# Tracked bomb disposal robot with a gripper arm

**Who and why**
- Police bomb squads need to inspect, move and disrupt suspect objects with nobody near them.
- They buy by tender, keep a robot 15 years and repair it themselves, with hand tools and parts any dealer stocks.

**Getting there**
- Passes an 850 mm door opening.
- Stowed with its tool fitted, it fits a van space 2.1 m long and 1.95 m high. The ramp carries 450 kg.
- Drives at 2.5 km/h or more, climbs 25° and crosses sand and wet grass.
- A lost track must not strand it.
- 24 V on board, to suit the squads' chargers; 2,000 W of traction power.
- Two-hour callout, driving a third of the time.
- Controlled with pictures from 300 m while radio jammers are on.

**Working**
- Lifts 27 kg at full reach on level ground, within 45° of straight ahead; also 1.4 m to either side of its centreline.
- Picks up from the floor 1.5 m ahead of the tracks, and reaches 2.5 m up.
- Grasps packages up to 250 mm wide.
- Carries the squads' barrel disruptor: 995 mm long, 3.9 kg, with 48 mm tube free for clamping at 95–170 mm and 600–675 mm from its rear. Its screened firing lead has a four-pin M12 plug.

**Safety and environment**
- Works in rain and is hosed down afterwards.
- One stop control on the robot ends all motion. The arm must not drop, and pictures must stay up.

**Business**
- 40 a year.
- Build cost up to €70,000.
- Made by a sheet-metal and machine shop. There is tooling money for one small mould, and two assemblers share a hoist.

---

## What the brief asks of the structure

Three cases size the machine:

- **Arm stretched level.** 27 kg at 2.11 m from the shoulder gives 27 × 9.81 × 2.11 = 559 N m. With the arm's own weight I estimate 1,200 N m, and 1,255 with the wrist extended.
- **Turning on the spot.** At 426 kg, friction 0.7 and 1.016 m of track on the ground, the resisting moment is 0.7 × 4,179 × 1.016 / 4 = 743 N m. With the tracks 0.6 m apart, that is 1,240 N a side.
- **Arm stretched sideways.** This one can tip the robot, and it shapes the hull.

## Choosing the layout

| Choice | Taken | Rejected, and why |
|---|---|---|
| Running gear | Six driven tyres with a belt track over each three | Sprocket and idler rollers: a lost track leaves that side undriven. Tyres alone: at 2.5 bar they press about 250 kPa into sand; the track spreads the weight to 13 kPa |
| Wheel drive | One 1,000 W motor a side, with chains | Six wheel motors: six gearboxes and amplifiers, against the cost aim |
| Arm | Two links that fold | One straight boom with the same wrist: it meets the floor no nearer than 1.3 m ahead, so the robot must back away from an object close by |
| Shoulder drive | Gears | A linear actuator on a 120 mm crank: level lies 50° from mid-travel, the lever falls to 77 mm, and it must push 16 kN |
| Control link | Optical fibre, with radio as second path | Copper Ethernet ends at 100 m |
| Battery | Two sealed 12 V, 75 Ah lead batteries | Lithium saves mass but costs more, and low weight at the rear balances the arm |

## Tracks that can be lost

The axles stand 508 mm apart, exactly 32 chain pitches. Each motor gives 135 N m at 64 rpm. An 18:30 duplex chain makes that 225 N m and 38.4 rpm at the middle axle, and two simplex chains drive the end axles.

With the belt's middle at 206 mm radius, speed is 3.0 km/h and thrust 2 × 225 / 0.206 = 2,180 N. A 25° slope takes 426 × 9.81 × sin 25° = 1,770 N. The 410 N left must cover the tracks' rolling drag; for two minutes the motors give twice the thrust. Turning takes 1,240 × 0.206 = 255 N m a side, which uses the motors' two-minute rating of twice the torque.

At that peak the motor chain pulls 5.9 kN. That chain alone bends the 35 mm axle with 5,900 × 80.5 / 4,209 = 113 MPa at the bearing's edge. The inboard bearing takes 5.9 × 149.5 / 55.5 = 16 kN, so it is a double-row 3207 with a static rating of 30 kN. The axle chains, the torque and the keyway's notch add to the axle's stress; its fatigue life has yet to be worked out.

The belt is 16 mm shorter than the way round the inflated tyres, so their air keeps it taut. Letting the air out frees it. Each track has 38 shoes, whose 86 mm ears stand on both sides of the tyres. That is 3,040 shoes a year, the one piece that earns the mould.

## Keeping it upright

Stretched sideways, load and arm put about 122 kg m on a 453 kg total: 0.27 m off centre, with the tyres at 0.30. Wider tracks would help, but the door sets the limit: 760 mm leaves 45 mm a side for a remote driver.

So I keep weight low, with a 9.5 mm belly, batteries in the hull and ballast on its floor. An inclinometer, joint encoders and the shoulder's current let the controller refuse moves beyond 215 mm off centre. Without ballast, at 399 + 27 = 426 kg, the full load at 45° from ahead would put the centre of gravity at 0.286 × sin 45° = 0.20 m; with the wrist extended it would come to about 0.21, which leaves the guard no real margin. Two steel plates of 13 kg, one at each end of the hull, bring that down to 0.21 × 426 / 453 = 0.20, about 15 mm inside the limit. That is too little to count on while the arm's weight is estimated and the turret's own overhang left out: both must be worked out from the parts' masses. The ramp then leaves 450 − 426 = 24 kg for what the estimate misses. At 450 kg a 25° slope takes 1,870 N and turning 270 N m a side, which the motors still give.

## The arm, joint by joint

| Joint | Needs, N m | Drive gives, N m |
|---|---|---|
| Turret, floor 5° out of level | 1,255 × sin 5° = 110 | 110 × 68/22 = 340 |
| Shoulder | 1,255 | 560 × 52/18 = 1,618, intermittent |
| Elbow, wrist extended | about 580 | 40 × 36 × 0.45 = 650 |
| Wrist pitch, extended | about 190 | 260, through a 100:1 strain wave set |

A crossed roller ring carries the turret. The shoulder's 50 mm shaft runs in taper rollers in two 25.4 mm cheeks. Its pinion has a bearing in each cheek, so the gearbox gives torque alone. On the 39 mm left between the shaft's keyways, torsion is 139 MPa even if one end takes everything.

The arm is a 120 mm square tube with 6 mm walls. Where a 72 mm cable opening cuts it, full shoulder torque gives 27 MPa. Its size comes from the elbow motor and cables inside.

The gripper's fingers stay parallel and open from 0 to 300 mm. Holding 27 kg between rubber pads at friction 0.6 takes 265 / 1.2 = 221 N. The worm drive gives about 50 N m a jaw on 135 mm links, so at least 370 N. That holds down to friction 265 / 740 = 0.36; wet packages are to be tried.

The gripper's worm wheels stand 8 mm proud of the body's sloping sides, where a finger could reach them. A screwed-on cover closes each side, with a pocket that clears the wheel by 1.5 mm. The links pass 0.3 mm outside the covers, as they pass the body, and the fingers stay over 50 mm away. The covers come off before the gripper's four long screws can be reached.

The disruptor sits in two clamps on a rail, whose tenon leads the kick into the right forearm plate.

## Making forty a year

Castings would need patterns that forty robots can't repay, so the structure is cut, bent, welded and machined.

| Pieces | Material | Process, and what it asks |
|---|---|---|
| Hull, boxes, case, arm hood | 5052 | Laser, brake, weld; 15 mm inner bends in 9.5 mm plate |
| Turret deck, pedestal, turret plate, cheeks | 6061 | Milled; dowels in a hole and a slot |
| Arm tube, ribs, wings | 6061 | Sawn and laser-cut, welded |
| Elbow case, forearm, wrist block, gripper body, gear covers, fingers | 6061 | Milled; pockets leave 3 mm webs in the forearm plates |
| Axles, shafts, shoulder and elbow hubs | 42CrMo4 | Turned, keyways cut |
| Axle housings; wheel hubs | 6061; 7075 | Turned, drilled |
| Gears; shoulder pinion | 42CrMo4; 16MnCr5 | Hobbed, hardened, ground |
| Gripper links, driven; idle | 42CrMo4; 6061 | Laser |
| Motor brackets, chain slides | S235 | Laser, brake, zinc |
| Ballast plates | S235 | Sawn from 30 mm plate, drilled, tapped, zinc |
| Track shoes | TPU | Moulded; two slides free the ears |
| Slippers, sheave, guide roller | Acetal | Milled or turned |
| Caps, retainers, small pins | 304, 6061, 5052 | Turned or laser |
| Gaskets, finger pads | EPDM sponge, NBR | Cut from sheet |
| Circuit boards | FR4 | Etched, populated |

Wheels, chains, bearings, gearmotors, worm sets, latches and connectors are bought, which serves both cost and a 15-year life.

## Power, signals and the stop

A 200 A fuse and a contactor feed the drives. Logic, cameras and radio branch off before the contactor. The stop button drops it: spring brakes hold tracks, turret, shoulder, elbow and wrist pitch, while pictures stay up. The fibre reel's motor runs on the logic supply and would wind on, so the controller board needs a relay, its coil across the contactor's, that drops out with it and breaks the motor's 12 W / 12 V = 1 A. It isn't in the model yet.

The spool holds 365 m of 1.4 mm fibre, paid out against a slip clutch and laid evenly by a level wind.

Cables rise through the turret's centre. The shoulder and elbow shafts are solid, so two plugged hoses loop outside each joint. They can snag, so each loop still needs a guard or strap. A technician changes them without opening a gearbox.

## Building and repairing it

1. Weld and coat the hull; bolt in the ballast plates, then fit axle units, chains, motors and electrics.
2. Bolt on the wheels, pull the riveted tracks over flat tyres and inflate.
3. Build up reel, turret and shoulder, then fit lid and camera.
4. Hoist in the bench-built upper arm; add forearm, gripper and tool.

With the turret turned aside, six latches free the hull lid and the case on it. Once the traction amplifiers and then the electronics tray are out, the traction motors come out through that opening. Eight screws and four pull dowels release the elbow drive from its tube.

## Check against the brief

| Target | Verdict |
|---|---|
| 850 mm door | Met: 760 mm over the shoes, above the nominal 737 |
| Van space | Met: 1.84 m long, 1.75 m high with tool |
| 450 kg ramp | Open: parts add up to an estimated 426 kg, ballast included; to be weighed |
| 2.5 km/h | Met: 3.0 |
| 25° climb, soft ground | Thrust exceeds the slope's pull by 410 N; rolling drag, grip, and the belt's friction drive in mud, to be tested |
| Lost track | Met: all six wheels stay driven |
| 24 V, 2,000 W | Met: two 1,000 W motors |
| Two hours | To be tested: 1.8 kWh, 60% usable, allows 540 W on average |
| 300 m, jammed | Length met: 365 m; link to be tested |
| 27 kg ahead; 1.4 m sideways | Torque suffices; 1.6 m sideways is an estimate. Tipping to be tested, once the guard's firmware is written |
| Floor at 1.5 m; 2.5 m up | Met: 1.77 m; 2.9 m |
| 250 mm package | Met: 300 mm |
| Disruptor | Clamps and socket fit; kick to be tested |
| Rain, hosing | Seals provided, but the hull's two vents are sold as splash-proof only and need a baffle against the jet; to be tested |
| Stop | Missed until the fibre reel's relay is in: tracks and arm lose power and are braked, and pictures stay up, but the reel winds on; to be proved on the first robot |
| Own repairs | Partly missed: tyres, bearings, chains and batteries are stock parts, but track shoes, punched belts, sprockets, worm sets and the fibre spool are made or finished to order, so squads must keep spares. Work with hand tools to be tested. Question to the buyer: would squads take a spares kit with each robot, and use a hoist to change the turret motor? |
| 15 years | Not shown: wear and fatigue lives have to be worked out, for yearly hours that the buyer must name |
| 40 a year, one mould | Mould met: only the shoes are moulded. Forty a year is open until the two assemblers' hours are added up |
| €70,000 | Not costed; served by lead batteries, two traction motors, bought drives and a single mould. Parts and shop hours must be priced before release |

Weak spots, of which I accept only the last:

- The elbow's signal hose bends to an estimated 34 mm radius at full stretch, where 49 is advised. It needs sockets set further apart, and a hose length matched to them over the elbow's whole swing.
- Changing the turret motor means lifting off the turret, since its screws and pinion lie under the pedestal. This waits for the buyer's answer on the hoist.
- Some similar board sockets are told apart only by marked sleeves. A swapped plug could move the wrong joint beside a technician, so each lead needs a plug that fits no other socket it can reach, unless both sockets carry the same lines, at the price of more connector types to stock. This is missed, and the model below has no such plugs yet. On the turret and arm boards a motor of up to 20 A shares its type of plug with the supply, and the pitch and roll motors share theirs. Which connectors carry these currents, refuse each other and fit the boards has to be worked out, and no robot goes to a squad before they are in.
- Large bent covers need their edges dressed by hand.

design.py (build123d, millimetres) builds the pieces and their assembly, and ends with product, the parts list, where each made piece names the folder of its shop programs. Its other words: bodies: what moves as one, the first standing still; joins: how the copies of a body hold; joints: a tree, each at 0 in the pose drawn; stops: copies that meet at the end of a range; loops: pins that close a linkage; couples: gears, screws, belts and cables; rolls: how it runs on the floor; order: each copy with the way it comes from, and how far; show: about six seconds of the product at work; along: threaded on before the wire is fixed; yearly: how many are made in a year; spec: the ratings, loads, sizes and flows of such a product; drives: what moves each axis; tools: tool points with their payload; harnesses: wires and cables with their ends, holds and runs, cut to length; tolerances: datums, sizes and fits that matter, by piece. Part 1 of 7:

FILE: design.py
"""Six-wheeled, tracked bomb disposal robot with a turret arm. X forward, Y left, Z up."""

import math
from contextlib import contextmanager
from functools import partial

from build123d import *


def spoke(r, angle, centre=(0, 0)):
    return centre[0] + r * math.cos(math.radians(angle)), centre[1] + r * math.sin(math.radians(angle))


# Stock thicknesses of sheet and plate
T2, T3, T5, T6, T8, T10, T13, T16, T19, T25 = 2.28, 3.04, 4.76, 6.35, 7.94, 9.53, 12.7, 15.88, 19.05, 25.4
PITCH = {3: 0.5, 4: 0.7, 5: 0.8, 6: 1, 8: 1.25, 10: 1.5, 12: 1.75, 16: 2, 20: 1.5, 23: 1}  # M20 and M23 are connector threads
CLEAR = {3: 3.4, 4: 4.5, 5: 5.5, 6: 6.6, 8: 9, 10: 11, 12: 13.5}  # ISO 273, medium
KEY = {10: (3, 3, 1.8), 14: (5, 5, 3), 16: (5, 5, 3), 25: (8, 7, 4), 30: (8, 7, 4), 35: (10, 8, 5), 40: (12, 8, 5), 50: (14, 9, 5.5)}  # DIN 6885: width, height, depth in the shaft
SLIP = 0.02  # comes off a shaft that is pushed into a hub
RUN = 0.05  # comes off a shaft that turns in a bush
TIGHT = 0.04  # is added to a bush, seal or pin that is pressed in
N7, K5, M6 = -0.02, 0.01, 0.012  # bearing seats in a housing and on a shaft; a dowel pin
LEAD_IN = 0.5
DOWEL_TRAVEL = 2  # of a pair's second dowel in its slot
OVERRUN = 3  # degrees from the end of a range to its hard stop
# Cap screws are class 10.9, the others A2-70. All go in with thread locker, which also seals the holes that are tapped through a wall.
# Dowels and stop pins are driven in with retaining compound.
# Cut edges that a hand meets are broken 0.2 to 0.5: small pieces are tumbled, flat plates chamfered, large bent covers and tube ends dressed by hand.
# Axle housings, gear cases, covers, the arm's hood, receptacles, the pan gearbox and camera ends are bedded on flange sealant.

# Connectors and boards
PLUG_OUT, PLUG_LENGTH = (36, 0, 33), 48  # where the cable leaves an angled plug; a straight plug's length
BOARD, BOARD_WIDTH, STANDOFF, TIE_MOUNT, LUG = 1.6, 110, 12, 5, 1.5
CONTROLLER_LENGTH, TURRET_BOARD_LENGTH, ARM_BOARD_LENGTH = 210, 190, 290

# Running gear
CHAIN_PITCH, SPROCKET_TEETH, DRIVE_TEETH, LARGE_TEETH, SPROCKET_LENGTH, DRIVE_HUB = 15.875, 20, 18, 30, 40, 54.5  # 10B
CHAIN_ROLLER, CHAIN_INSIDE, CHAIN_PLATE, CHAIN_ROWS, TOOTH_WIDTH = 10.16, 9.65, 14.7, 16.6, 9  # ISO 606
SPROCKET_R, DRIVE_R, LARGE_R = (CHAIN_PITCH / 2 / math.sin(math.pi / count) for count in (SPROCKET_TEETH, DRIVE_TEETH, LARGE_TEETH))
AXLE_LINKS, MOTOR_CENTRES, MOTOR_BEARING = 32, 155.8, 60  # pitches between the axles; the motor's distance from the middle axle and its angle above it
AXLE_SPACING = AXLE_LINKS * CHAIN_PITCH
TYRE_R, TYRE_OUT, TYRE_LUGS = 203, 100, 16  # 4.80-8, under the belt; its middle stands TYRE_OUT from the hull
TYRE_FREE, TREAD = 205.5, 84  # radius at 2.5 bar without the belt; the flat of the tread
BELT, BELT_WIDTH = 6, 110
SHOES, SHOE_LENGTH, SHOE_WIDTH, SHOE_PAD, SHOE_RIB, SHOE_EAR = 38, 74, 160, 6, 8, 86
RIVET, RIVET_SPACING, RIVET_HEAD, RIVET_WASHER = 8, 36, 22, 17
BUTTRESS, BUTTRESS_SPACING, BUTTRESS_HEIGHT = 6, 15, 74  # three behind each ear, along the tyre's wall
EAR_FACE = (SHOE_WIDTH / 2 - 7, SHOE_WIDTH / 2 - 5.5)  # the ear's inner face at its root and its tip
AXLE_Z = TYRE_R + BELT + SHOE_PAD + SHOE_RIB
AXLES = [(k * AXLE_SPACING, AXLE_Z) for k in (-1, 0, 1)]
HOUSING_PILOT, HOUSING_CIRCLE, HOUSING_FLANGE, HOUSING_END = 84, 110, 10, 78
AXLE_BEARINGS, AXLE_BEARING, INBOARD_BEARING = (-9.5, 51), (35, 72, 17), (35, 72, 27)  # 6207 and 3207
HUB_START, HUB_FACE, HUB_END, WHEEL_CIRCLE, WHEEL_DISC = 82, 108, 122, 100, 4
AXLE_ROWS, MOTOR_ROW = (-39, -60), -90  # the chains' middle planes along the axle
SPROCKET_START = (sum(AXLE_ROWS) + SPROCKET_LENGTH) / 2
AXLE_ENDS = {"Axle": (MOTOR_ROW - (CHAIN_ROWS + TOOTH_WIDTH) / 2, 70), "End axle": (SPROCKET_START - SPROCKET_LENGTH, 36)}  # the inboard end, and its key's length
HUB_KEY = (102, 32)  # middle, length
TRACTION_AT = spoke(MOTOR_CENTRES, 180 - MOTOR_BEARING, AXLES[1])
TRACTION_FACE, TRACTION_PILOT, TRACTION_SHAFT, BRACKET_TOP, BRACKET_FORK = -77, 80, 35, 426, (53, 87)
BRACKET_SHIFT, BRACKET_PAIR = (-16, 1), 36  # its travel, which takes up 2.5% of the motor chain; the spacing of its screws
TENSIONER_FOOT, TENSIONER_Z, TENSIONER_TRAVEL, TENSIONER_HALF, SLIPPER_Y = 134, 256, 80, 45, (-170, -120)
WASHER, PACKING = 5, 1.52

# Hull
HULL_Y, FLOOR_Z, TOP_Z, DECK_Z, TAIL_Z, STEP_Z = 200, 120, 565, 470, 450, 300
HULL_IN = HULL_Y - T10
TRAY_Y = HULL_IN - PACKING  # tray and strap drop in freely, and shims fill the gap at their screws
HULL_END, CHINE_X, CHINE_Z, NOSE_X, DECK_FRONT = 600, 555, 175, 562, 577
HATCH_REAR, HATCH_FRONT, TAIL_X = -440, 294, -533
BELLY = [(-HULL_END, STEP_Z - T5), (-HULL_END, CHINE_Z), (-CHINE_X, FLOOR_Z), (CHINE_X, FLOOR_Z), (HULL_END, CHINE_Z), (HULL_END, 330), (NOSE_X, 400), (NOSE_X, DECK_Z)]
TAIL = [(HATCH_REAR, TOP_Z), (HATCH_REAR, TAIL_Z), (TAIL_X, TAIL_Z), (TAIL_X, STEP_Z), (-HULL_END, STEP_Z)]
GASKET, LID_GAP, LID_LAP = T5, 3, 5  # the latches squeeze the sponge by over a third
LID_Z = TOP_Z + LID_GAP + T6
LID_LATCHES, CASE_LATCHES, KEEPER_Z = (-256, 122), (-388, -144), 588
LID_PORT = (-150, -70)  # sealed socket under the middle case
TOW_Z = 215
VENT = 42
BATTERY, BATTERY_X, BATTERY_Z, STRAP_Z = (260, 168, 210), -298, 292, 538
TRAY_X, TRAY_Z = (-148, 270), 433
BALLAST_X, BALLAST_Y, BALLAST = (304, 540), 120, 30  # the front plate's ends, half its width, its thickness; chains and tensioners pass it
TURRET_X, TURRET_MODULE, TURRET_TEETH, TURRET_PINION_TEETH, TURRET_PINION_BEARING = 428, 2.5, 68, 22, 135
TURRET_PINION = spoke(TURRET_MODULE * (TURRET_TEETH + TURRET_PINION_TEETH) / 2, TURRET_PINION_BEARING)
PEDESTAL, PEDESTAL_HEIGHT, PEDESTAL_BOLTS, PEDESTAL_SINK, REGISTER = 260, 90, 226, 18, 3
PEDESTAL_DOWELS = [(115, 85), (-115, -85)]
REAR_PORT = (-160, 530)  # y, z of the cable from the rear box

# Rear box, reel and middle case
BOX_REAR, BOX_Z = -745, (305, 572)
REEL_X, REEL_TOP, REEL_RIGHT, REEL_LEFT = (-825, -640), 935, -45, 70
REEL_FEET, ROOF_FIXINGS = (-722, -690), (-780, -685)
GUARD_POST, SHIELD_POST, GUARD_R = 65, 25, 32
GUARD_Y = REEL_RIGHT - T10 - GUARD_POST
SHIELD_Y = GUARD_Y - T3 - SHIELD_POST
GUARD_POSTS = [(-790, 880), (-675, 790), (-690, 660)]
SPOOL_AT, SPOOL_D, SPOOL_AXLE, SPOOL_START, SPOOL_KEY = (-765, 815), 120, 16, 17, (42, 20)
REEL_WIDTH = REEL_LEFT - REEL_RIGHT
MAST, MAST_WALL, MAST_X, MAST_Z, MAST_BOLTS = 30, 3, -842, (480, 975), (620, 742, 900)
SPOOL_FLANGE, WINDING, STUB_END = 3.5, 84, 57
WIND_MIDDLE, WIND_TRAVEL, WIND_LEAD, WIND_SCREW, WIND_NUT = SPOOL_START + SPOOL_FLANGE + WINDING / 2, WINDING / 2 - 1, 4.2, 10, 12  # the level wind
WIND_TEETH, WIND_CENTRES, WIND_BEARING, PULLEY_Z = (20, 60), 99.2, 245, (2, 10)  # its GT2 belt drive
WIND_AT, GUIDE_AT, GUIDE_BAR = spoke(WIND_CENTRES, WIND_BEARING, SPOOL_AT), (MAST_X, MAST_BOLTS[1]), 28
SHEAVE, SHEAVE_GROOVE, SHEAVE_FLOOR, SHEAVE_POST = 58, 46, 3, 40
SHEAVE_AT, SHEAVE_EAR = (MAST_X - SHEAVE_GROOVE, 972), 12  # its groove stands plumb over the back of the guide roller's
WHIP_AT, STUB_AT = (-790, 48), (-708, -136)
RADIO_AT, REEL_PORT = (-745, 700), (-700, 880)
CASE_X, CASE_LEFT, CASE_KNEE, CASE_RIDGE, CASE_TOP = (-436, -107), 30, 658, -138, 738
STOP_AT, KEY_AT, PILOT_AT, CHARGE_AT, MICROPHONE_AT = (-140, 630), (-75, 690), (-165, 602), (-20, 625), (-405, -10)

# Turret and shoulder, from the shoulder axis
RING, RING_WIDTH, RING_STEP, RING_CIRCLES = (115, 240), 28, 3, (139, 217)  # slewing ring
TURRET_GEAR_Z, TURRET_FACE, TURRET_HUB, TURRET_STOP_Z = 8, 25, 45, 76  # above the deck
TURRET_RANGE = 90
SHOULDER_AHEAD, SHOULDER_UP = 37, 121  # from the turret's axis and its plate
PLATE_Z = PEDESTAL_HEIGHT + RING_STEP + RING_WIDTH  # the turret plate's underside above the deck
CHEEK_Y, DRUM_R, DRUM_LEAN, DRUM_KNEE = 125, 116, 15, -190
CHEEK_IN = CHEEK_Y - T25
CHEEK_BOLTS, CHEEK_FOOT_Z = (-165, -105, -45, 10, 60), -SHOULDER_UP - T19 / 2 + 1
SHOULDER_MODULE, SHOULDER_TEETH, PINION_TEETH, SHOULDER_FACE, SHOULDER_PINION_BEARING = 4, 52, 18, 46, 200
SHOULDER_PINION = spoke(SHOULDER_MODULE * (SHOULDER_TEETH + PINION_TEETH) / 2, SHOULDER_PINION_BEARING)
CONE_Y, CUP_Y, GEAR_HUB, SHIM = 97, 117, 90, 1  # backs of the 32010's rings
GEAR_Y = CONE_Y - SHIM
PINION_JOURNAL, PINION_TAIL, PINION_DRIVE, PINION_END, PINION_KEY = (48, 62, 22), (25, 47, 12), 35, 200, (-162, 70)
CHEEK_DOWELS, STAY_AT = (-135, 35), (-130, 10)
ROOT_Y, HUB_FLANGE, SHOULDER_CIRCLE, SHOULDER_BOSS = 131, 10, 105, 76
SHOULDER_END = ROOT_Y + T19 + HUB_FLANGE
SHOULDER_KEYS = ((-143, 32), (-52, 80), (143, 32))  # middle, length
SHOULDER_POSE, SHOULDER_RANGE = 101, (-10, 110)  # above forward level
MOTOR_BOX_Y, MOTOR_BOX_REAR, MOTOR_BOX_TOP, MOTOR_BOX_SKIRT = (38, 262), -465, 150, -72
MOTOR_BOX_BROW, MOTOR_BOX_NOSE, MOTOR_BOX_CHIN = -207, (-77, -33), -118
SKIRT_GAP, SKIRT_TAPE, SHROUD_GAP, SHROUD_TAPE = 2, 3, 3, 4.5  # round the tray and toward the shoulder; the sponge in each gap is squeezed by a third
MOTOR_TRAY_X, MOTOR_TRAY_Y = (-445, MOTOR_BOX_NOSE[0] - T3 - SKIRT_GAP), (MOTOR_BOX_Y[0] + T3 + SKIRT_GAP, MOTOR_BOX_Y[1] - T3 - SKIRT_GAP)
MOTOR_TRAY_TOP, MOTOR_TRAY_SILL, HOSE_SOCKETS, SENSOR_PORT = -46, -98, ((-385, -92), (-335, -92)), (-240, -92)
TRUNK_AT, TRUNK_GROMMET = (69, -106), 22  # y, z of the cable through the shroud
HOSE, CONDUIT, HOSE_CLAMP_AT = 20.5, "grey conduit 15", (-188, -104)

# Camera head
PAN_AT, PAN_HEIGHT, TILT_Z, TILT_POSE = (-360, 145), 38, 185, 31
YOKE_Y, YOKE_HALF = (-13, 96), 35
CAMERA_X, CAMERA_Y, CAMERA_Z, CAMERA_WALL = (-94, 114), (-8, 92), (-32, 88), 3
CAMERA_MOUTH, CAMERA_PLUG = 2.2, 11  # the wall where it is milled out for the ends, and how deep

# Upper arm: x from the shoulder along the arm, z toward its back
TUBE_X, TUBE_Y, TUBE_Z, TUBE_WALL = (150, 820), 60, (-74, 46), 6
RIBS, RIB_BOLTS, ROOT_R, ROOT_END = (156, 226), (-42, -17, 8, 33), 78, 312
RIB_DOWELS = (-29.5, 20.5)
WING_Z = (TUBE_Z[0] + 8, TUBE_Z[0] + 8 + T13)
ROOT_SOCKETS = (((280, 38), 228), ((280, -32), 212))  # place, and the way that the hose leaves
HOOD_X, HOOD_Y, HOOD_Z, HOOD_TAPER = (152, 505), 130, 118, 47
ELBOW_AT, ELBOW_R, HEAD_Y, HEAD_SPLIT, TONGUE_X = (905, -128), 90, 55, 39, 775
ELBOW_MODULE, ELBOW_TEETH, ELBOW_WORM, ELBOW_FACE = 4, 36, 48, 32
HEAD_WALL, TONGUE_SHIM = 6, 0.91
WORM_Z = ELBOW_AT[1] + (ELBOW_MODULE * ELBOW_TEETH + ELBOW_WORM) / 2
WORM_BEARING, WORM_HALF, TAIL_BUSH_X, ADAPTER = (30, 62, 23.8), 26, 940, 40
WORM_SEAL, WORM_NUT, HUB_SEAL = (38, 57, 8), (30, 45, 9), (50, 58, 4)
CAP_GASKET, CAP_RECESS = 1.9, (54, 1.5)
ELBOW_SOCKETS = (((852, 20), -HEAD_Y, 285), ((752, 18), -TUBE_Y, 288))
ELBOW_CIRCLE, ELBOW_BOSS, ELBOW_KEYS = 78, 58, ((-66, 28), (0, 70), (66, 28))
ELBOW_POSE, ELBOW_OPEN = 4, 175  # from folded flat

# Forearm: x from the elbow along the arm, z toward its top
FOREARM, FORK_Y, FOREARM_HALF, SKIN_X = 750, 62, 48, (105, 415)
FORK_OUT = FORK_Y + T10
WEB = 3  # what the pockets leave of plates and skins
ELBOW_END = FORK_OUT + HUB_FLANGE
FOREARM_STEP, FOREARM_TOP, FOREARM_END = 480, 101 + T2, 792
COVER_START, COVER_Y, COVER_WALL, COVER_DISCS = 195, 101, 2, ((356, 0, 84), (595, 20, 120))
COVER_PORT, PITCH_PORT = (300, 0), (385, 0)  # cable ways through the right and the left plate
FOREARM_SOCKETS, TOOL_SOCKET = (((168, 16), 128), ((132, -16), 122)), (150, -28)
TOOL_AT, TOOL_X, TOOL_CLAMPS, TOOL_SLEEVE = (-105, 190), (25, 1020), (150, 655), 56
POST_X, RAIL_X, RAIL_Z = (330, SKIN_X[1]), (100, 690), (112, 168)
TOE_X, TENON_X, TENON, TOE_SEAT = (515, 625), (550, 590), 10, 148  # the rail's foot on the right plate

# Wrist: x from the pitch axis along the tool
BLOCK_X, BLOCK_Y, BLOCK_Z, WRIST_HOOD_Y, WRIST_RANGE = (-130, 36), 42, 46, 56, 90
RIGHT_TRUNNION, LEFT_TRUNNION, BLOCK_PORT = (45, 58, 7), (65, 85, 10), -51.5  # 6809, 6813 and the cable's way up
RIGHT_BEARING_Y, LEFT_BEARING_Y, TRUNNION_BORE = FORK_OUT - RIGHT_TRUNNION[2], FORK_Y + 2, 30
WRIST_PEG, WRIST_PEG_ROOT, WRIST_PEG_R, WRIST_PEG_ANGLE = 13, 22, 44, 139
# The strain wave set, size 40, from its data sheet
STRAIN_WAVE_CUP_OD = 135  # circular spline outer diameter, h7
STRAIN_WAVE_CUP_W = 17  # circular spline width
STRAIN_WAVE_CUP_PCD = 120  # its bolt circle
STRAIN_WAVE_CUP_N = 12  # its screws, class 12.9; some makers drill 16 from size 17 up
STRAIN_WAVE_CUP_HOLE = 6.6  # its screw holes
STRAIN_WAVE_CUP_L = 53  # length over all
STRAIN_WAVE_CUP_PD = 101.6  # pitch diameter of the teeth
STRAIN_WAVE_CUP_BOSS = 64  # output boss diameter
STRAIN_WAVE_CUP_BORE = 32  # output boss bore, H7
STRAIN_WAVE_CUP_BPCD = 50  # output bolt circle
STRAIN_WAVE_CUP_BN = 8  # output screws
STRAIN_WAVE_CUP_BHOLE = 6.6  # output screw holes
STRAIN_WAVE_CUP_P = 7.4  # how far the input hub stands above the circular spline
STRAIN_WAVE_CUP_HUB = 31.4  # input hub diameter
STRAIN_WAVE_CUP_SHAFT = 14  # motor shaft bore, H7
STRAIN_WAVE_CUP_KEY = 5  # keyway width; 0: held by set screws alone
STRAIN_WAVE_CUP_KH = 2.3  # keyway depth in the hub
STRAIN_WAVE_CUP_SET = 5  # set screws in the hub, two at 90 degrees
CUP_DEPTH, CUP_THICK, GENERATOR_LENGTH = STRAIN_WAVE_CUP_L - STRAIN_WAVE_CUP_W - STRAIN_WAVE_CUP_P, 7 * 0.012 * STRAIN_WAVE_CUP_PD, STRAIN_WAVE_CUP_W + STRAIN_WAVE_CUP_P
TRUNNION_END, CUP_FACE = (LEFT_BEARING_Y + LEFT_TRUNNION[2] + beyond for beyond in (RUN, 3.5))
SPLINE_Y = CUP_FACE + CUP_DEPTH
SPLINE_TOP = SPLINE_Y + STRAIN_WAVE_CUP_W
PITCH_RIM, PITCH_FACE = SPLINE_TOP + 4.5, SPLINE_Y + GENERATOR_LENGTH + 3
SLIDE, SLIDE_BORE, SLIDE_X, STROKE, GUIDE_X = 70, 60, (-280, 40), 150, -50
NOSE_X0, NOSE_X1, ROLL_BEARING = -20, 52, (30, 47, 9)
EAR_X = NOSE_X1 + T6
ACTUATOR_Z, ACTUATOR_X = 72, (-235, 25)
TOOL_PLATE_X, TOOL_CIRCLE = (82, 104), 50

# Gripper
PALM_X, PALM_Y, PALM_Z, PALM_SLOT = (212, 282), 79, 33, 24
GRIP_MODULE, GRIP_TEETH, GRIP_WORM, GRIP_FACE, GRIP_HALF, THRUST_WASHER, WHEEL_PINS = 2, 24, 24, 16, 12, 2.75, (-16, 16)
GRIP_THRUST = 2 * THRUST_WASHER + 2
JAW_PIVOT = (250, (GRIP_MODULE * GRIP_TEETH + GRIP_WORM) / 2)
JAW_OFFSET, JAW_LINK = (-19, 31), 135
JAW_SHAFT, JAW_SQUARE, JAW_PIN, JAW_PIN_END, WHEEL_HUB, WORM_JOURNAL = 16, 12, 12, 9, 28, 17
JAW_POSE, JAW_RANGE = -4, (-8, 76)
FINGER, FINGER_FACE, PAD = 120, 13, 4
LINK_Z = PALM_Z + 0.3
LINK_OUT = LINK_Z + T6


# ---------------------------------------------------------------- features

UNIT = {"X": Vector(1, 0, 0), "Y": Vector(0, 1, 0), "Z": Vector(0, 0, 1)}
CUT, KEEP = Mode.SUBTRACT, Mode.INTERSECT
ONE, TWIN = (1,), (1, -1)  # the sides of a shaft that have a key


def toward(way):
    return UNIT[way[1]] * (1 if way[0] == "+" else -1) if isinstance(way, str) else Vector(way)


def across(axis, at):
    """The sketch plane across an axis: (y, z) for X, (x, z) for Y, (x, y) for Z."""
    return {"X": Plane.YZ.offset(at), "Y": Plane.XZ.offset(-at), "Z": Plane.XY.offset(at)}[axis]


def on(way, at, points=((0, 0),), turn=0):
    """Places on the face that looks that way, each with its z out of the face."""
    x = UNIT["Y" if way[1] == "X" else "X"]
    return [Plane(across(way[1], at).from_local_coords(p), x, toward(way)).location * Rot(0, 0, turn) for p in points]


def lifted(places, by):
    return [p * Pos(0, 0, by) for p in places]


def other_side(places):
    """The same places, mirrored across y = 0."""
    flip = lambda v: (v.X, -v.Y, v.Z)
    return [Plane(flip(p.origin), flip(p.x_dir), flip(p.z_dir)).location for p in map(Plane, places)]


def circle(d, count, start=0, centre=(0, 0)):
    return [spoke(d / 2, start + 360 * k / count, centre) for k in range(count)]


def grid(xs, ys):
    return [(x, y) for x in xs for y in ys]


def outline(points):
    """A sketch through corners (x, y) or (x, y, radius)."""
    spots, corners, edges = [Vector(*p[:2]) for p in points], [], []
    for k, p in enumerate(spots):
        r = points[k][2] if len(points[k]) > 2 else 0
        if not r:
            corners.append((p,))
            continue
        a, b = (spots[k - 1] - p).normalized(), (spots[(k + 1) % len(spots)] - p).normalized()
        half = math.radians(a.get_angle(b)) / 2
        corners.append((p + a * r / math.tan(half), p + (a + b).normalized() * (r / math.sin(half) - r), p + b * r / math.tan(half)))
    for here, there in zip(corners, corners[1:] + corners[:1]):
        if len(here) == 3:
            edges.append(Edge.make_three_point_arc(*here))
        if (there[0] - here[-1]).length > 1e-6:
            edges.append(Edge.make_line(here[-1], there[0]))
    return Face(Wire(edges))


def oblong(x0, x1, y0, y1, r=0):
    return [(x0, y0, r), (x1, y0, r), (x1, y1, r), (x0, y1, r)]


def loop(r0, r1, span):
    """A sketch round two circles, span apart along x."""
    wrap = math.degrees(math.acos((r0 - r1) / span))
    near, far = [spoke(r0, a) for a in (wrap, 180, -wrap)], [spoke(r1, a, (span, 0)) for a in (-wrap, 0, wrap)]
    return Face(Wire([Edge.make_three_point_arc(*near), Edge.make_line(near[2], far[0]), Edge.make_three_point_arc(*far), Edge.make_line(far[2], near[0])]))


def slab(sketch, z0, z1, mode=Mode.ADD):
    extrude(across("Z", z0) * sketch, amount=z1 - z0, dir=UNIT["Z"], mode=mode)


def prism(axis, a, b, points, mode=Mode.ADD):
    extrude(across(axis, min(a, b)) * outline(points), amount=abs(b - a), dir=UNIT[axis], mode=mode)


def block(x0, x1, y0, y1, z0, z1, mode=Mode.ADD):
    prism("Z", z0, z1, oblong(x0, x1, y0, y1), mode)


def bosses(places, d, height):
    with Locations(*places):
        Cylinder(d / 2, height, align=(Align.CENTER, Align.CENTER, Align.MIN))


def holes(places, d, depth, below=0):
    with Locations(*lifted(places, -below)):
        Cylinder(d / 2, depth, align=(Align.CENTER, Align.CENTER, Align.MAX), mode=CUT)


def tapped(places, m, depth, below=0):
    """Blind threads, with the tap drill two pitches deeper."""
    holes(places, m, depth, below)
    holes(places, round(m - PITCH[m] + 0.01, 1), depth + 2 * PITCH[m], below)


def slots(places, d, travel, depth):
    """Along each place's x, and centred on it."""
    for place in places:
        extrude(Plane(place) * outline(oblong(-(travel + d) / 2, (travel + d) / 2, -d / 2, d / 2, d / 2)), amount=depth, dir=-Plane(place).z_dir, mode=CUT)


def hole_and_slot(first, second, d, depth):
    """Seats for a pair of dowels: a reamed hole locates, and a slot that points at it clocks."""
    holes([first], d, depth)
    slots([Plane(second.position, first.position - second.position, Plane(second).z_dir).location], d + RUN, DOWEL_TRAVEL, depth)


def turned(profile, mode=Mode.ADD):
    """Revolves corners (diameter, z) or (diameter, z, chamfer) about z."""
    spots, points = [Vector(p[0] / 2, p[1]) for p in profile], []
    for k, p in enumerate(spots):
        ends = [p + (q - p).normalized() * profile[k][2] for q in (spots[k - 1], spots[(k + 1) % len(spots)])] if any(profile[k][2:]) else [p]
        points += [(e.X, e.Y) for e in ends]
    revolve(Plane.XZ * outline(points), Axis.Z, mode=mode)


def keyway(d, z0, z1, sides=ONE):
    """DIN 6885 keyway in a bore along z, toward x."""
    w, h, deep = KEY[d]
    for side in sides:
        block(0, side * (d / 2 + h - deep + 0.3), -w / 2, w / 2, z0, z1, CUT)


def keyseat(d, middle, length, sides=ONE):
    w, _, deep = KEY[d]
    for side in sides:
        prism("X", side * (d / 2 - deep), side * d / 2, oblong(-w / 2, w / 2, middle - length / 2, middle + length / 2, w / 2), CUT)


def sheet_lines(points, t, r):
    """Both surfaces of a bent sheet that lies left of the points; r, or a point's third number, is the inner radius."""
    spots, near, far = [Vector(*p[:2]) for p in points], [], []
    ways = [(b - a).normalized() for a, b in zip(spots, spots[1:])]
    for k, p in enumerate(spots):
        a, b = ways[max(k - 1, 0)], ways[min(k, len(ways) - 1)]
        q = p + UNIT["Z"].cross(a + b) * t / (1 + a.dot(b))
        inner, turn = points[k][2] if len(points[k]) > 2 else r, a.cross(b).Z
        radii = (0, 0) if abs(turn) < 1e-9 else (inner + t, inner) if turn > 0 else (inner, inner + t)
        near.append((p.X, p.Y, radii[0]))
        far.append((q.X, q.Y, radii[1]))
    return near, far


def bent(points, t, r):
    near, far = sheet_lines(points, t, r)
    return near + far[::-1]


def setback(angle, t, r):
    return (r + t) * math.tan(math.radians(angle) / 2)


def panel(plane, points, t):
    extrude(plane * outline(points), amount=t, dir=plane.z_dir)


def flange(plane, a, b, angle, t, r, points):
    """Bends a flange up from the panel's edge a to b. Its outline has x from b toward a and y away from the bend."""
    a, b = plane.from_local_coords(a), plane.from_local_coords(b)
    up, axis = plane.z_dir, Axis(b + plane.z_dir * (t + r), a - b)
    revolve(Face(Wire.make_polygon([a, b, b + up * t, a + up * t])), axis, angle)
    normal = up.rotate(Axis((0, 0, 0), a - b), angle)
    leg = Plane(axis.position - normal * (t + r), a - b, normal)
    panel(leg, points, t)
    return leg


def teeth(module, count, backlash):
    """Sketch of an involute gear, 20 degrees, with a tooth on +x."""
    pitch = module * count / 2
    base, root, tip = pitch * math.cos(math.radians(20)), pitch - 1.25 * module, pitch + module
    involute = lambda r: math.tan(math.acos(base / r)) - math.acos(base / r)
    half = lambda r: math.degrees((math.pi * module / 2 - backlash) / (2 * pitch) + involute(pitch) - involute(max(r, base)))
    low, edges = max(base, root), []
    foot = half(root) + math.degrees(0.15 * module / root) * (base - root > 0.6 * module)  # the hob's fillet
    radii = [low + (tip - low) * f for f in (0, 0.1, 0.3, 0.65, 1)]
    for k in range(count):
        at = 360 * k / count
        rise, fall = ([spoke(r, at + side * half(r)) for r in radii] for side in (-1, 1))
        for side, flank in ((-1, rise), (1, fall)):
            edges += [Edge.make_three_point_arc(*flank[:3]), Edge.make_three_point_arc(*flank[2:])]
            if base > root:
                edges += Wire.make_polygon([spoke(root, at + side * foot), *[spoke(root + 0.35 * module, at + side * half(root))] * (foot > half(root)), flank[0]], close=False).edges()
        edges.append(Edge.make_three_point_arc(rise[-1], spoke(tip, at), fall[-1]))
        edges.append(Edge.make_three_point_arc(*(spoke(root, at + a) for a in (foot, 180 / count, 360 / count - foot))))
    return Face(Wire(edges))


def worm_rim(module, count, worm, width, phase=0):
    """A throated rim for a right-handed, single-start worm, centred on z = 0. Each gap is what the thread sweeps out."""
    pitch, lead, slope = module * count / 2, math.pi * module, math.tan(math.radians(20))
    centres, rim, hob = pitch + worm / 2, pitch + 1.5 * module, worm / 2 + 1.25 * module

    def flank(r, z, side):
        reach, angles = math.acos(min(1, (centres - math.sqrt(hob**2 - z**2)) / r)), []
        for turn in (reach * k / 40 for k in range(-40, 41)):
            out = centres - r * math.cos(turn)
            half = lead / 4 + module / 20 + (worm / 2 - math.hypot(out, z)) * slope
            angles.append(side * (turn - (r * math.sin(turn) - lead * math.atan2(z, out) / math.tau) / pitch) + half / pitch)
        return Vector(*spoke(r, side * math.degrees(max(angles))), z)

    def section(z):
        root = centres - math.sqrt(hob**2 - z**2)
        rise, fall = ([flank(root + (rim + module / 4 - root) * k / 6, z, side) for k in range(7)] for side in (-1, 1))
        return Wire([Edge.make_spline(rise), Edge.make_line(rise[-1], fall[-1]), Edge.make_spline(fall[::-1]), Edge.make_line(fall[0], rise[0])])

    gap = Solid.make_loft([section((width + 1) * k / 4) for k in range(-2, 3)])
    blank = outline(oblong(0, rim, -width / 2, width / 2)) - Face(Wire.make_circle(worm / 2 - module)).translate((centres, 0))
    revolve(Plane.XZ * blank, Axis.Z)
    add([gap.rotate(Axis.Z, phase + 360 * (k + 0.5) / count) for k in range(count)], mode=CUT)


def worm_thread(module, worm, turns):
    """Cuts a right-handed, single-start groove that passes +x at z = 0."""
    lead, slope = math.pi * module, math.tan(math.radians(20))
    section = [(worm / 2 + h * module, side * (lead / 4 + h * module * slope)) for h, side in ((-1.25, -1), (1.2, -1), (1.2, 1), (-1.25, 1))]
    groove = Solid.sweep(Plane.XZ * outline(section), Wire([Edge.make_helix(lead, lead, worm / 2)]), is_frenet=True)
    for k in range(-turns, turns):
        add(groove.translate((0, 0, k * lead)), mode=CUT)


def hexagon(flats, z0, z1, mode=Mode.ADD):
    prism("Z", z0, z1, circle(flats / math.cos(math.pi / 6), 6), mode)


def beside(angle, along, aside):
    """A point along a link that stands at that angle, and to its left."""
    return spoke(aside, angle + 90, spoke(along, angle))


# ---------------------------------------------------------------- parts list

PIECES, SHAPES = {}, {}
AL, SHEET_AL, STEEL, C45, STAINLESS, BRONZE = "aluminium 6061-T6", "aluminium 5052-H32", "alloy steel 42CrMo4", "steel C45", "stainless steel 304", "phosphor bronze"
HARD_AL, ACETAL = "aluminium 7075-T6", "acetal (POM)"
OLIVE, BLACK = "#454b3c paint", "black paint"


def made(name, material, finish):
    def listed(function):
        PIECES[name], SHAPES[name] = {"folder": function.__name__.removeprefix("make_"), "material": material, "finish": finish}, function
        return function
    return listed


def bought(name, sold_as, material=None, finish=None, grams=None, **more):
    def listed(function):
        entry = {"bought": sold_as, "material": material, "finish": finish, "grams": grams, **more}
        PIECES[name], SHAPES[name] = {key: value for key, value in entry.items() if value is not None}, function
        return function
    return listed


def threads(places, m, length, male=False, pitch=None):
    return [{"male": male, "d": m, "pitch": pitch or PITCH[m], "from": list(a.position), "to": list(b.position)} for a, b in zip(places, lifted(places, -length))]


# ---------------------------------------------------------------- standard parts

SOCKET_HEAD = {3: (5.5, 2.5), 4: (7, 3), 5: (8.5, 4), 6: (10, 5), 8: (13, 6), 10: (16, 8), 12: (18, 10)}  # head, key
BUTTON_HEAD = {3: (5.7, 2), 4: (7.6, 2.5), 5: (9.5, 3), 6: (10.5, 4), 8: (14, 5), 10: (17.5, 6)}
HEXAGON_HEAD = {6: (10, 0, 4), 12: (18, 0, 7.5)}
SCREWS = {"Cap screw": "ISO4762", "Button screw": "ISO7380", "Hexagon bolt": "ISO4017", "Set screw": "ISO4026"}


def make_screw(kind, m, length):
    with BuildPart() as p:
        shank = [(0, -length), (m, -length, min(0.12 * m, 0.6)), (m, 0)]
        if kind == "Cap screw":
            head, key = SOCKET_HEAD[m]
            turned([*shank, (head, 0), (head, m, m / 10), (0, m)])
            hexagon(key, 0.45 * m, m, CUT)
        elif kind == "Button screw":
            head, key = BUTTON_HEAD[m]
            turned([*shank, (head, 0), (head, 0.1 * m), (0.8 * head, 0.35 * m), (0.45 * head, 0.55 * m), (0, 0.55 * m)])
            hexagon(key, 0.22 * m, m, CUT)
        elif kind == "Hexagon bolt":
            turned([*shank, (0, 0)])
            hexagon(*HEXAGON_HEAD[m])
        else:
            turned([*shank, (0, 0)])
            hexagon(m / 2, -0.45 * m, 0, CUT)
    return p.part


def make_ring(bore, d, length):
    with BuildPart() as p:
        turned([(bore, 0), (d, 0), (d, length), (bore, length)])
    return p.part


def make_dowel(d, length):
    with BuildPart() as p:
        turned([(0, 0), (d + M6, 0, d / 12), (d + M6, length, d / 12), (0, length)])
    return p.part


def make_flanged_bush(bore, d, length, rim, thick):
    with BuildPart() as p:
        turned([(bore, -thick), (rim, -thick), (rim, 0), (d + TIGHT, 0), (d + TIGHT, length, 0.3), (bore, length)])
    return p.part


CLINCH = {4: (5.4, 7.9), 5: (6.4, 8.7)}  # self-clinching nuts: hole, body


def make_clinch_nut(m):
    hole, body = CLINCH[m]
    with BuildPart() as p:
        turned([(m, -0.9), (hole, -0.9), (hole, 0), (body, 0), (body, 2), (m, 2)])
    return p.part


def make_grommet(hole, bore, t):
    rim = hole + (5 if t < 3 else 3)
    with BuildPart() as p:
        turned([(bore, 2, 0.4), (rim, 2, 0.8), (rim, 0), (hole, 0), (hole, -t), (rim, -t), (rim, -t - 2, 0.8), (bore, -t - 2, 0.4)])
    return p.part


def make_key(d, length):
    w, h, deep = KEY[d]
    with BuildPart() as p:
        prism("X", d / 2 - deep, d / 2 - deep + h, oblong(-w / 2, w / 2, -length / 2, length / 2, w / 2))
    return p.part


def make_bearing_ring(bore, d, width, inner):
    """One ring of a sealed bearing; the row of balls is a ridge on the inner one."""
    track, ball, mid = (bore + d) / 2 + (0 if inner else 0.1), min(width, (d - bore) / 2) / 4, width / 2
    seat = bore if inner else d
    with BuildPart() as p:
        turned([(seat, 0, 0.6), (track, 0), (track, mid - ball), (track + 2 * ball, mid), (track, mid + ball), (track, width), (seat, width, 0.6)])
    return p.part


def ball_bearing(name, sold_as, bore, d, width, grams):
    for ring, share in (("inner", 0.45), ("outer", 0.55)):
        bought(f"{name} {ring} ring", f"{sold_as}, {bore} x {d} x {width}", "bearing steel 100Cr6", "ground steel", round(grams * share))(partial(make_bearing_ring, bore, d, width, ring == "inner"))


def make_lip_seal(bore, d, width):
    """Its open side, at z = 0, faces the lubricant."""
    lip = min(4, (d - bore) // 3)
    with BuildPart() as p:
        turned([(bore, 1), (bore + lip, 1), (bore + lip, width - 2), (d - lip, width - 2), (d - lip, 0), (d + TIGHT, 0), (d + TIGHT, width), (bore + 1, width), (bore, 3)])
    return p.part


def make_gearbox(d, length, pilot, shaft, fixing, m):
    with BuildPart() as p:
        turned([(0, -length), (d, -length, 1), (d, 0, 1), (pilot, 0), (pilot, 2), (shaft + RUN, 2), (shaft + RUN, -20), (0, -20)])
        holes(fixing, m, 2 * m)
    return p.part


def make_can(d, start, length):
    with BuildPart() as p:
        turned([(0, -start - length), (d, -start - length, 1.5), (d, -start, 0.5), (0, -start)])
    return p.part


def make_motor_shaft(d, collar, seat, end, m):
    """An output shaft: a collar up to the seat, then keyed, or flatted if it is thin, with a thread m in its end."""
    with BuildPart() as p:
        turned([(0, -19.9), (collar, -19.9), (collar, seat), (d - SLIP, seat), (d - SLIP, end, LEAD_IN), (0, end)])
        if d in KEY:
            add(make_key(d, end - seat - 4).translate((0, 0, (seat + end) / 2)))
        else:
            block(d / 2 - 1, d, -d, d, seat + 1, end, CUT)
        if m:
            holes(on("+Z", end), m, 2.5 * m)
    return p.part


GEARMOTORS = {}
ENCODER = "absolute encoder for 4096 turns on RS-485"


def gearmotor(name, sold_as, stack, pilot, fixing, m, shaft):
    """A coaxial unit. stack: (part, diameter, length, grams) from the face backward; shaft: as make_motor_shaft."""
    (_, d, start, grams), names = stack[0], [f"{name} {part[0]}" for part in stack]
    bought(names[0], sold_as, "steel", "grey steel", grams, threads=threads(fixing, m, 2 * m))(partial(make_gearbox, d, start, pilot - RUN, shaft[1], fixing, m))
    for part, d, length, grams in stack[1:]:
        bought(f"{name} {part}", sold_as, "steel", {"motor": BLACK, "brake": "zinc steel", "encoder": "#2a4a7a plastic"}[part], grams)(partial(make_can, d, start, length))
        start += length
    tip = threads(on("+Z", shaft[3]), shaft[4], 2.5 * shaft[4]) if shaft[4] else None
    bought(f"{name} motor shaft", sold_as, "steel", "steel", threads=tip)(partial(make_motor_shaft, *shaft))
    GEARMOTORS[name] = names


@bought("Receptacle", "sealed circular receptacle M23, insert 19 x 10 A or 6 x 30 A, M20x1.5 panel thread", "brass", "nickel", 45, threads=threads(on("+Z", 0), 20, 10, True) + threads(on("+Z", 17), 23, 11, True))
def make_receptacle():
    with BuildPart() as p:
        turned([(0, -10), (20, -10, 0.6), (20, 0), (23, 0), (23, 17), (0, 17)])
        hexagon(27, 0, 5)
    return p.part


FLANGE_SCREWS = on("+Z", 3, grid((-12.5, 12.5), (-12.5, 12.5)))


@bought("Flange receptacle", "sealed circular receptacle M23, insert 19 x 10 A or 6 x 30 A, square flange for front mounting", "brass", "nickel", 45, threads=threads(on("+Z", 17), 23, 11, True))
def make_flange_receptacle():
    with BuildPart() as p:
        turned([(0, -10), (20, -10, 0.6), (20, 0), (23, 0), (23, 17), (0, 17)])
        prism("Z", 0, 3, oblong(-16, 16, -16, 16, 3.5))
        holes(FLANGE_SCREWS, CLEAR[3], 3)
    return p.part


def receptacle_holes(seats, wall):
    screws = [seat * s for seat in seats for s in FLANGE_SCREWS]
    holes(seats, 20.5, wall)
    if wall > 10:
        tapped(screws, 3, 7, 3)
    else:
        holes(screws, 3, wall, 3)


@bought("Angled plug", "sealed circular plug M23, insert to suit, angled and rotatable, with conduit end", "zinc", "grey zinc steel", 110, threads=threads(on("+Z", 17), 23, 11))
def make_angled_plug():
    with BuildPart() as p:
        turned([(23, 6), (30, 6, 1), (30, 19, 1), (26, 19), (26, PLUG_OUT[2] + 14, 5), (0, PLUG_OUT[2] + 14), (0, 17), (23, 17)])
        bosses(on("+X", 0, [PLUG_OUT[1:]]), 24, PLUG_OUT[0])
    return p.part


@bought("Straight plug", "sealed circular plug M23, insert to suit, straight, with conduit end", "zinc", "nickel", 90, threads=threads(on("+Z", 17), 23, 11))
def make_straight_plug():
    with BuildPart() as p:
        turned([(23, 6), (30, 6, 1), (30, 22, 1), (24, 22), (24, 36), (28, 36), (28, PLUG_LENGTH, 2), (0, PLUG_LENGTH), (0, 17), (23, 17)])
    return p.part


@bought("Board standoff", "hexagon standoff M4 x 12, male and female", "brass", "nickel", 4, threads=threads(on("+Z", 0), 4, 4.5, True) + threads(on("+Z", STANDOFF), 4, 9))
def make_standoff(m=4, length=STANDOFF, stud=4.5):
    with BuildPart() as p:
        hexagon(round(1.7 * m), 0, length)
        bosses(on("-Z", 0), m, stud)
        holes(on("+Z", length), m, 2.25 * m)
    return p.part


def board_holes(length):
    return grid((-length / 2 + 6, 0, length / 2 - 6), (-BOARD_WIDTH / 2 + 6, BOARD_WIDTH / 2 - 6))


def make_board(length):
    with BuildPart() as p:
        prism("Z", 0, BOARD, oblong(-length / 2, length / 2, -BOARD_WIDTH / 2, BOARD_WIDTH / 2))
        holes(on("+Z", BOARD, board_holes(length)), 4.3, BOARD)
    return p.part


def under_board(seat, length):
    return [seat * p for p in on("+Z", 0, board_holes(length))]


# ---------------------------------------------------------------- hull

HOUSING_SCREWS = on("+Z", HOUSING_FLANGE, circle(HOUSING_CIRCLE, 6))
AXLE_SEATS = on("-Y", -HULL_Y, AXLES)
HALF_TURN = Rot(0, 0, 180)  # the left drive is the right one, turned round
FLOOR_COVERS = on("-Z", FLOOR_Z, grid([TRACTION_AT[0] + dx for dx in (-42, 42)], [-33]))
WALL_COVERS = on("-Y", -HULL_Y, grid([TRACTION_AT[0] + k * sum(BRACKET_FORK) / 2 for k in (-1, 1)], [BRACKET_TOP - 64]))
SLOT_COVER_HOLES = on("+Z", 0, grid([0], (-BRACKET_PAIR / 2, BRACKET_PAIR / 2)))
BRACKET_SCREWS, BRACKET_WALL_SCREWS = ([cover * s for cover in covers for s in SLOT_COVER_HOLES] for covers in (FLOOR_COVERS, WALL_COVERS))
SLOT_MIDDLE, SLOT_TRAVEL = sum(BRACKET_SHIFT) / 2, BRACKET_SHIFT[1] - BRACKET_SHIFT[0]
TENSIONERS = [Pos(k * AXLE_SPACING / 2, 0, 0) for k in (-1, 1)]
TENSIONER_SCREWS = on("-Y", -HULL_Y, grid((-25, 25), [TENSIONER_Z]), 90)
DRAINS = on("-Z", FLOOR_Z, grid((-AXLE_SPACING / 2, AXLE_SPACING / 2), (-160, 160)))  # a long screw in place of the plug jacks the tensioner up
VENTS, VENT_SCREWS = on("-X", HATCH_REAR, [(100, 528)]) + on("-X", -HULL_END, [(100, 258)]), on("+Z", 3, circle(58, 4, 45))
BALLAST_SCREWS = on("-Z", FLOOR_Z, grid((BALLAST_X[0] + 28, BALLAST_X[1] - 28), (-90, 90)))
STRAP_SCREWS = on("+Y", T3 - TRAY_Y, [(BATTERY_X, STRAP_Z)])
TRAY_SCREWS = on("+Y", T3 - TRAY_Y, grid((TRAY_X[0] + 25, TRAY_X[1] - 25), [TRAY_Z + 20]))
AMPLIFIER_SEAT, AMPLIFIER_HOLES = on("+Y", -HULL_IN, [(0, 515)])[0], grid((-82, 82), (-30, 30))
LATCH_HOLES = grid((-14, 14), [-88])
LID_LATCH_SEATS, CASE_LATCH_SEATS = on("-Y", -HULL_Y, grid(LID_LATCHES, [LID_Z])), on("-Y", -HULL_Y, grid(CASE_LATCHES, [KEEPER_Z]))
BOX_SCREWS = on("-X", TAIL_X - T5, grid((-130, 130), (345, 410)))
CASE_SCREWS = on("+Z", LID_Z + T2, grid((-400, -272, -144), [CASE_LEFT + 17]))
PEDESTAL_SCREWS = on("+Z", PEDESTAL_HEIGHT - PEDESTAL_SINK, grid(*[(-PEDESTAL_BOLTS / 2, PEDESTAL_BOLTS / 2)] * 2))
DECK_SCREWS = on("+Z", 0, grid((95, 120), (-172, 172)))  # fixings for accessories
TURRET_MOTOR_HOLES, TRACTION_HOLES = circle(65, 4), circle(104, 4, 45)
CONTROLLER_SEAT = Pos(150, 20, TRAY_Z)
SWITCHGEAR = {"Contactor": (Pos(-105, -70, TRAY_Z), 38), "Main fuse": (Pos(-105, 38, TRAY_Z), 48), "Fuse block": (Pos(-15, 0, TRAY_Z), 88)}  # place, half the screws' spacing
TRAY_PORTS = on("+Z", TRAY_Z, [(side * (TRACTION_AT[0] + SLOT_MIDDLE), side * 134) for side in (1, -1)])
LEVEL_SEAT, LEVEL_HOLES = Pos(130, 125, TRAY_Z), on("+Z", 0, grid([0], (-26, 26)))
TRAY_NUTS = {4: under_board(CONTROLLER_SEAT, CONTROLLER_LENGTH) + [LEVEL_SEAT * s for s in LEVEL_HOLES], 5: [seat * s for seat, y in SWITCHGEAR.values() for s in on("+Z", 0, grid([0], (-y, y)))]}


def hull_side(latches, side):
    with BuildPart() as p:
        tail = sheet_lines(TAIL, T5, 7)[0]
        prism("Y", -HULL_Y, -HULL_IN, [*sheet_lines(BELLY, T10, 15)[0][1:], (HATCH_FRONT, DECK_Z), (HATCH_FRONT, TOP_Z), *tail])
        holes(AXLE_SEATS, HOUSING_PILOT + 0.5, T10)
        holes([seat * s for seat in AXLE_SEATS for s in HOUSING_SCREWS], 6, T10, HOUSING_FLANGE)
        holes([place * s for place in TENSIONERS for s in TENSIONER_SCREWS], CLEAR[10], T10)
        slots([Pos(side * (TRACTION_AT[0] + SLOT_MIDDLE) - TRACTION_AT[0], 0, 0) * s for s in BRACKET_WALL_SCREWS], CLEAR[10], SLOT_TRAVEL, T10)
        holes(STRAP_SCREWS + TRAY_SCREWS, 6, T10, T3 + PACKING)
        holes([AMPLIFIER_SEAT * s for s in on("+Z", 0, AMPLIFIER_HOLES)], 5, T10)
        holes([seat * s for seat in latches for s in on("+Z", 0, LATCH_HOLES)], 4, T10)
    return p.part


@made("Right hull side", SHEET_AL, OLIVE)
def make_right_hull_side():
    return hull_side(LID_LATCH_SEATS + CASE_LATCH_SEATS, 1)


@made("Left hull side", SHEET_AL, OLIVE)
def make_left_hull_side():
    return hull_side(LID_LATCH_SEATS, -1)


def vent_holes(seat, wall):  # the batteries' gas leaves by the upper vent, and air comes in by the lower one
    holes([seat], VENT, wall)
    holes([seat * s for s in VENT_SCREWS], 4, wall, 3)


@bought("Hull vent", "splash-proof labyrinth vent with flame gauze, 13 cm2 free", "PA6", "black plastic", 35)
def make_hull_vent():
    with BuildPart() as p:
        turned([(VENT, 0), (68, 0), (68, 3), (48, 3), (48, 24, 2), (0, 24), (0, 21), (VENT, 21)])
        block(-20, 20, -30, 0, 3, 21, CUT)
        holes(VENT_SCREWS, CLEAR[4], 3)
    return p.part


@made("Hull belly", SHEET_AL, OLIVE)
def make_hull_belly():
    with BuildPart() as p:
        prism("Y", -HULL_IN, HULL_IN, bent(BELLY, T10, 15))
        slots([turn * Pos(SLOT_MIDDLE, 0, 0) * s for turn in (Location(), HALF_TURN) for s in BRACKET_SCREWS], CLEAR[10], SLOT_TRAVEL, T10)  # to set the motor chain
        holes(DRAINS, 10, T10)
        holes([turn * s for turn in (Location(), HALF_TURN) for s in BALLAST_SCREWS], CLEAR[10], T10)
        holes(on("-X", -HULL_END, [(0, TOW_Z)]), 17, T10)
        vent_holes(VENTS[1], T10)
    return p.part


@made("Hull tail", SHEET_AL, OLIVE)
def make_hull_tail():
    with BuildPart() as p:
        prism("Y", -HULL_IN, HULL_IN, bent(TAIL, T5, 7))
        holes(BOX_SCREWS, CLEAR[8], T5, T5)
        holes(on("-X", HATCH_REAR, [REAR_PORT]), 20, T5)
        vent_holes(VENTS[0], T5)
    return p.part

@made("Hull bulkhead", SHEET_AL, OLIVE)
def make_hull_bulkhead():
    with BuildPart() as p:
        block(HATCH_FRONT - T6, HATCH_FRONT, -HULL_IN, HULL_IN, DECK_Z, TOP_Z)
    return p.part


@made("Turret deck", AL, OLIVE)
def make_turret_deck():
    with BuildPart() as p:
        rear, front = HATCH_FRONT - TURRET_X, DECK_FRONT - TURRET_X
        prism("Z", -T19, 0, [(rear, -HULL_Y), (front, -HULL_Y, 12), (front, HULL_Y, 12), (rear, HULL_Y)])
        holes(on("+Z", 0), 70, T19)  # cable way
        holes(on("+Z", 0, [TURRET_PINION]), 50, T19)
        motor = [Pos(*TURRET_PINION) * s for s in on("+Z", 0, TURRET_MOTOR_HOLES)]
        holes(motor, CLEAR[6], T19)
        holes(motor, 11, 7)
        holes(PEDESTAL_SCREWS, 12, T19, PEDESTAL_HEIGHT - PEDESTAL_SINK)
        holes(on("+Z", 0, PEDESTAL_DOWELS), 10, 15)
        holes(DECK_SCREWS, 8, T19)
    return p.part


@made("Ballast plate", "mild steel S235", "zinc steel")
def make_ballast_plate():  # one at each end of the floor; they give the tipping guard its margin
    floor = FLOOR_Z + T10
    with BuildPart() as p:
        prism("Z", floor, floor + BALLAST, oblong(*BALLAST_X, -BALLAST_Y, BALLAST_Y, 6))
        tapped(BALLAST_SCREWS, 10, 20, T10)
    return p.part


@made("Battery tray", SHEET_AL, OLIVE)
def make_battery_tray():
    with BuildPart() as p:
        half = BATTERY[0] / 2 + 3
        prism("Y", -HULL_IN, HULL_IN, bent([(BATTERY_X - half, BATTERY_Z - T5), (BATTERY_X + half + 9, BATTERY_Z - T5), (BATTERY_X + half + 9, BATTERY_Z + 28)], T5, 7))
        for side in (-1, 1):  # the rear tensioners rise through these notches
            block(-AXLE_SPACING / 2 - TENSIONER_HALF - 4, -AXLE_SPACING / 2 + TENSIONER_HALF + 4, side * (HULL_IN - T8 - 3), side * HULL_IN, BATTERY_Z - T5, BATTERY_Z, CUT)
    return p.part


@made("Battery strap", SHEET_AL, "aluminium")
def make_battery_strap():
    top = BATTERY_Z + BATTERY[2] - 4  # it lies in the channel across the batteries' lids
    with BuildPart() as p:
        prism("X", BATTERY_X - 20, BATTERY_X + 20, bent([(-TRAY_Y, STRAP_Z + 14), (-TRAY_Y, top), (TRAY_Y, top), (TRAY_Y, STRAP_Z + 14)], T3, 4))
        holes(STRAP_SCREWS + other_side(STRAP_SCREWS), CLEAR[6], T3)
    return p.part


@made("Electronics tray", SHEET_AL, "aluminium")
def make_electronics_tray():
    with BuildPart() as p:
        prism("X", *TRAY_X, bent([(-TRAY_Y, TRAY_Z + 32), (-TRAY_Y, TRAY_Z - T3), (TRAY_Y, TRAY_Z - T3), (TRAY_Y, TRAY_Z + 32)], T3, 4))
        holes(TRAY_SCREWS + other_side(TRAY_SCREWS), CLEAR[6], T3)
        holes(TRAY_PORTS, 70, T3)  # motor leads
        for m, places in TRAY_NUTS.items():
            holes(places, CLINCH[m][0], T3)
    return p.part


@made("Packing shim", SHEET_AL, "aluminium")
def make_packing_shim():  # cut in several gauges, and chosen to suit the welded hull
    with BuildPart() as p:
        prism("Y", -PACKING / 2, PACKING / 2, oblong(-15, 15, -14, 20, 3))
        prism("Y", -PACKING / 2, PACKING / 2, oblong(-3.5, 3.5, -20, 3.5, 3.5), CUT)
    return p.part


@made("Lid gasket", "foam", "black rubber")
def make_lid_gasket():  # closed-cell EPDM sponge, drawn free
    top = TOP_Z + LID_GAP
    with BuildPart() as p:
        prism("Z", top - GASKET, top, oblong(HATCH_REAR, HATCH_FRONT, -HULL_Y, HULL_Y, 2))
        prism("Z", top - GASKET, top, oblong(HATCH_REAR + 12, HATCH_FRONT - 12, 12 - HULL_Y, HULL_Y - 12, 4), CUT)
    return p.part
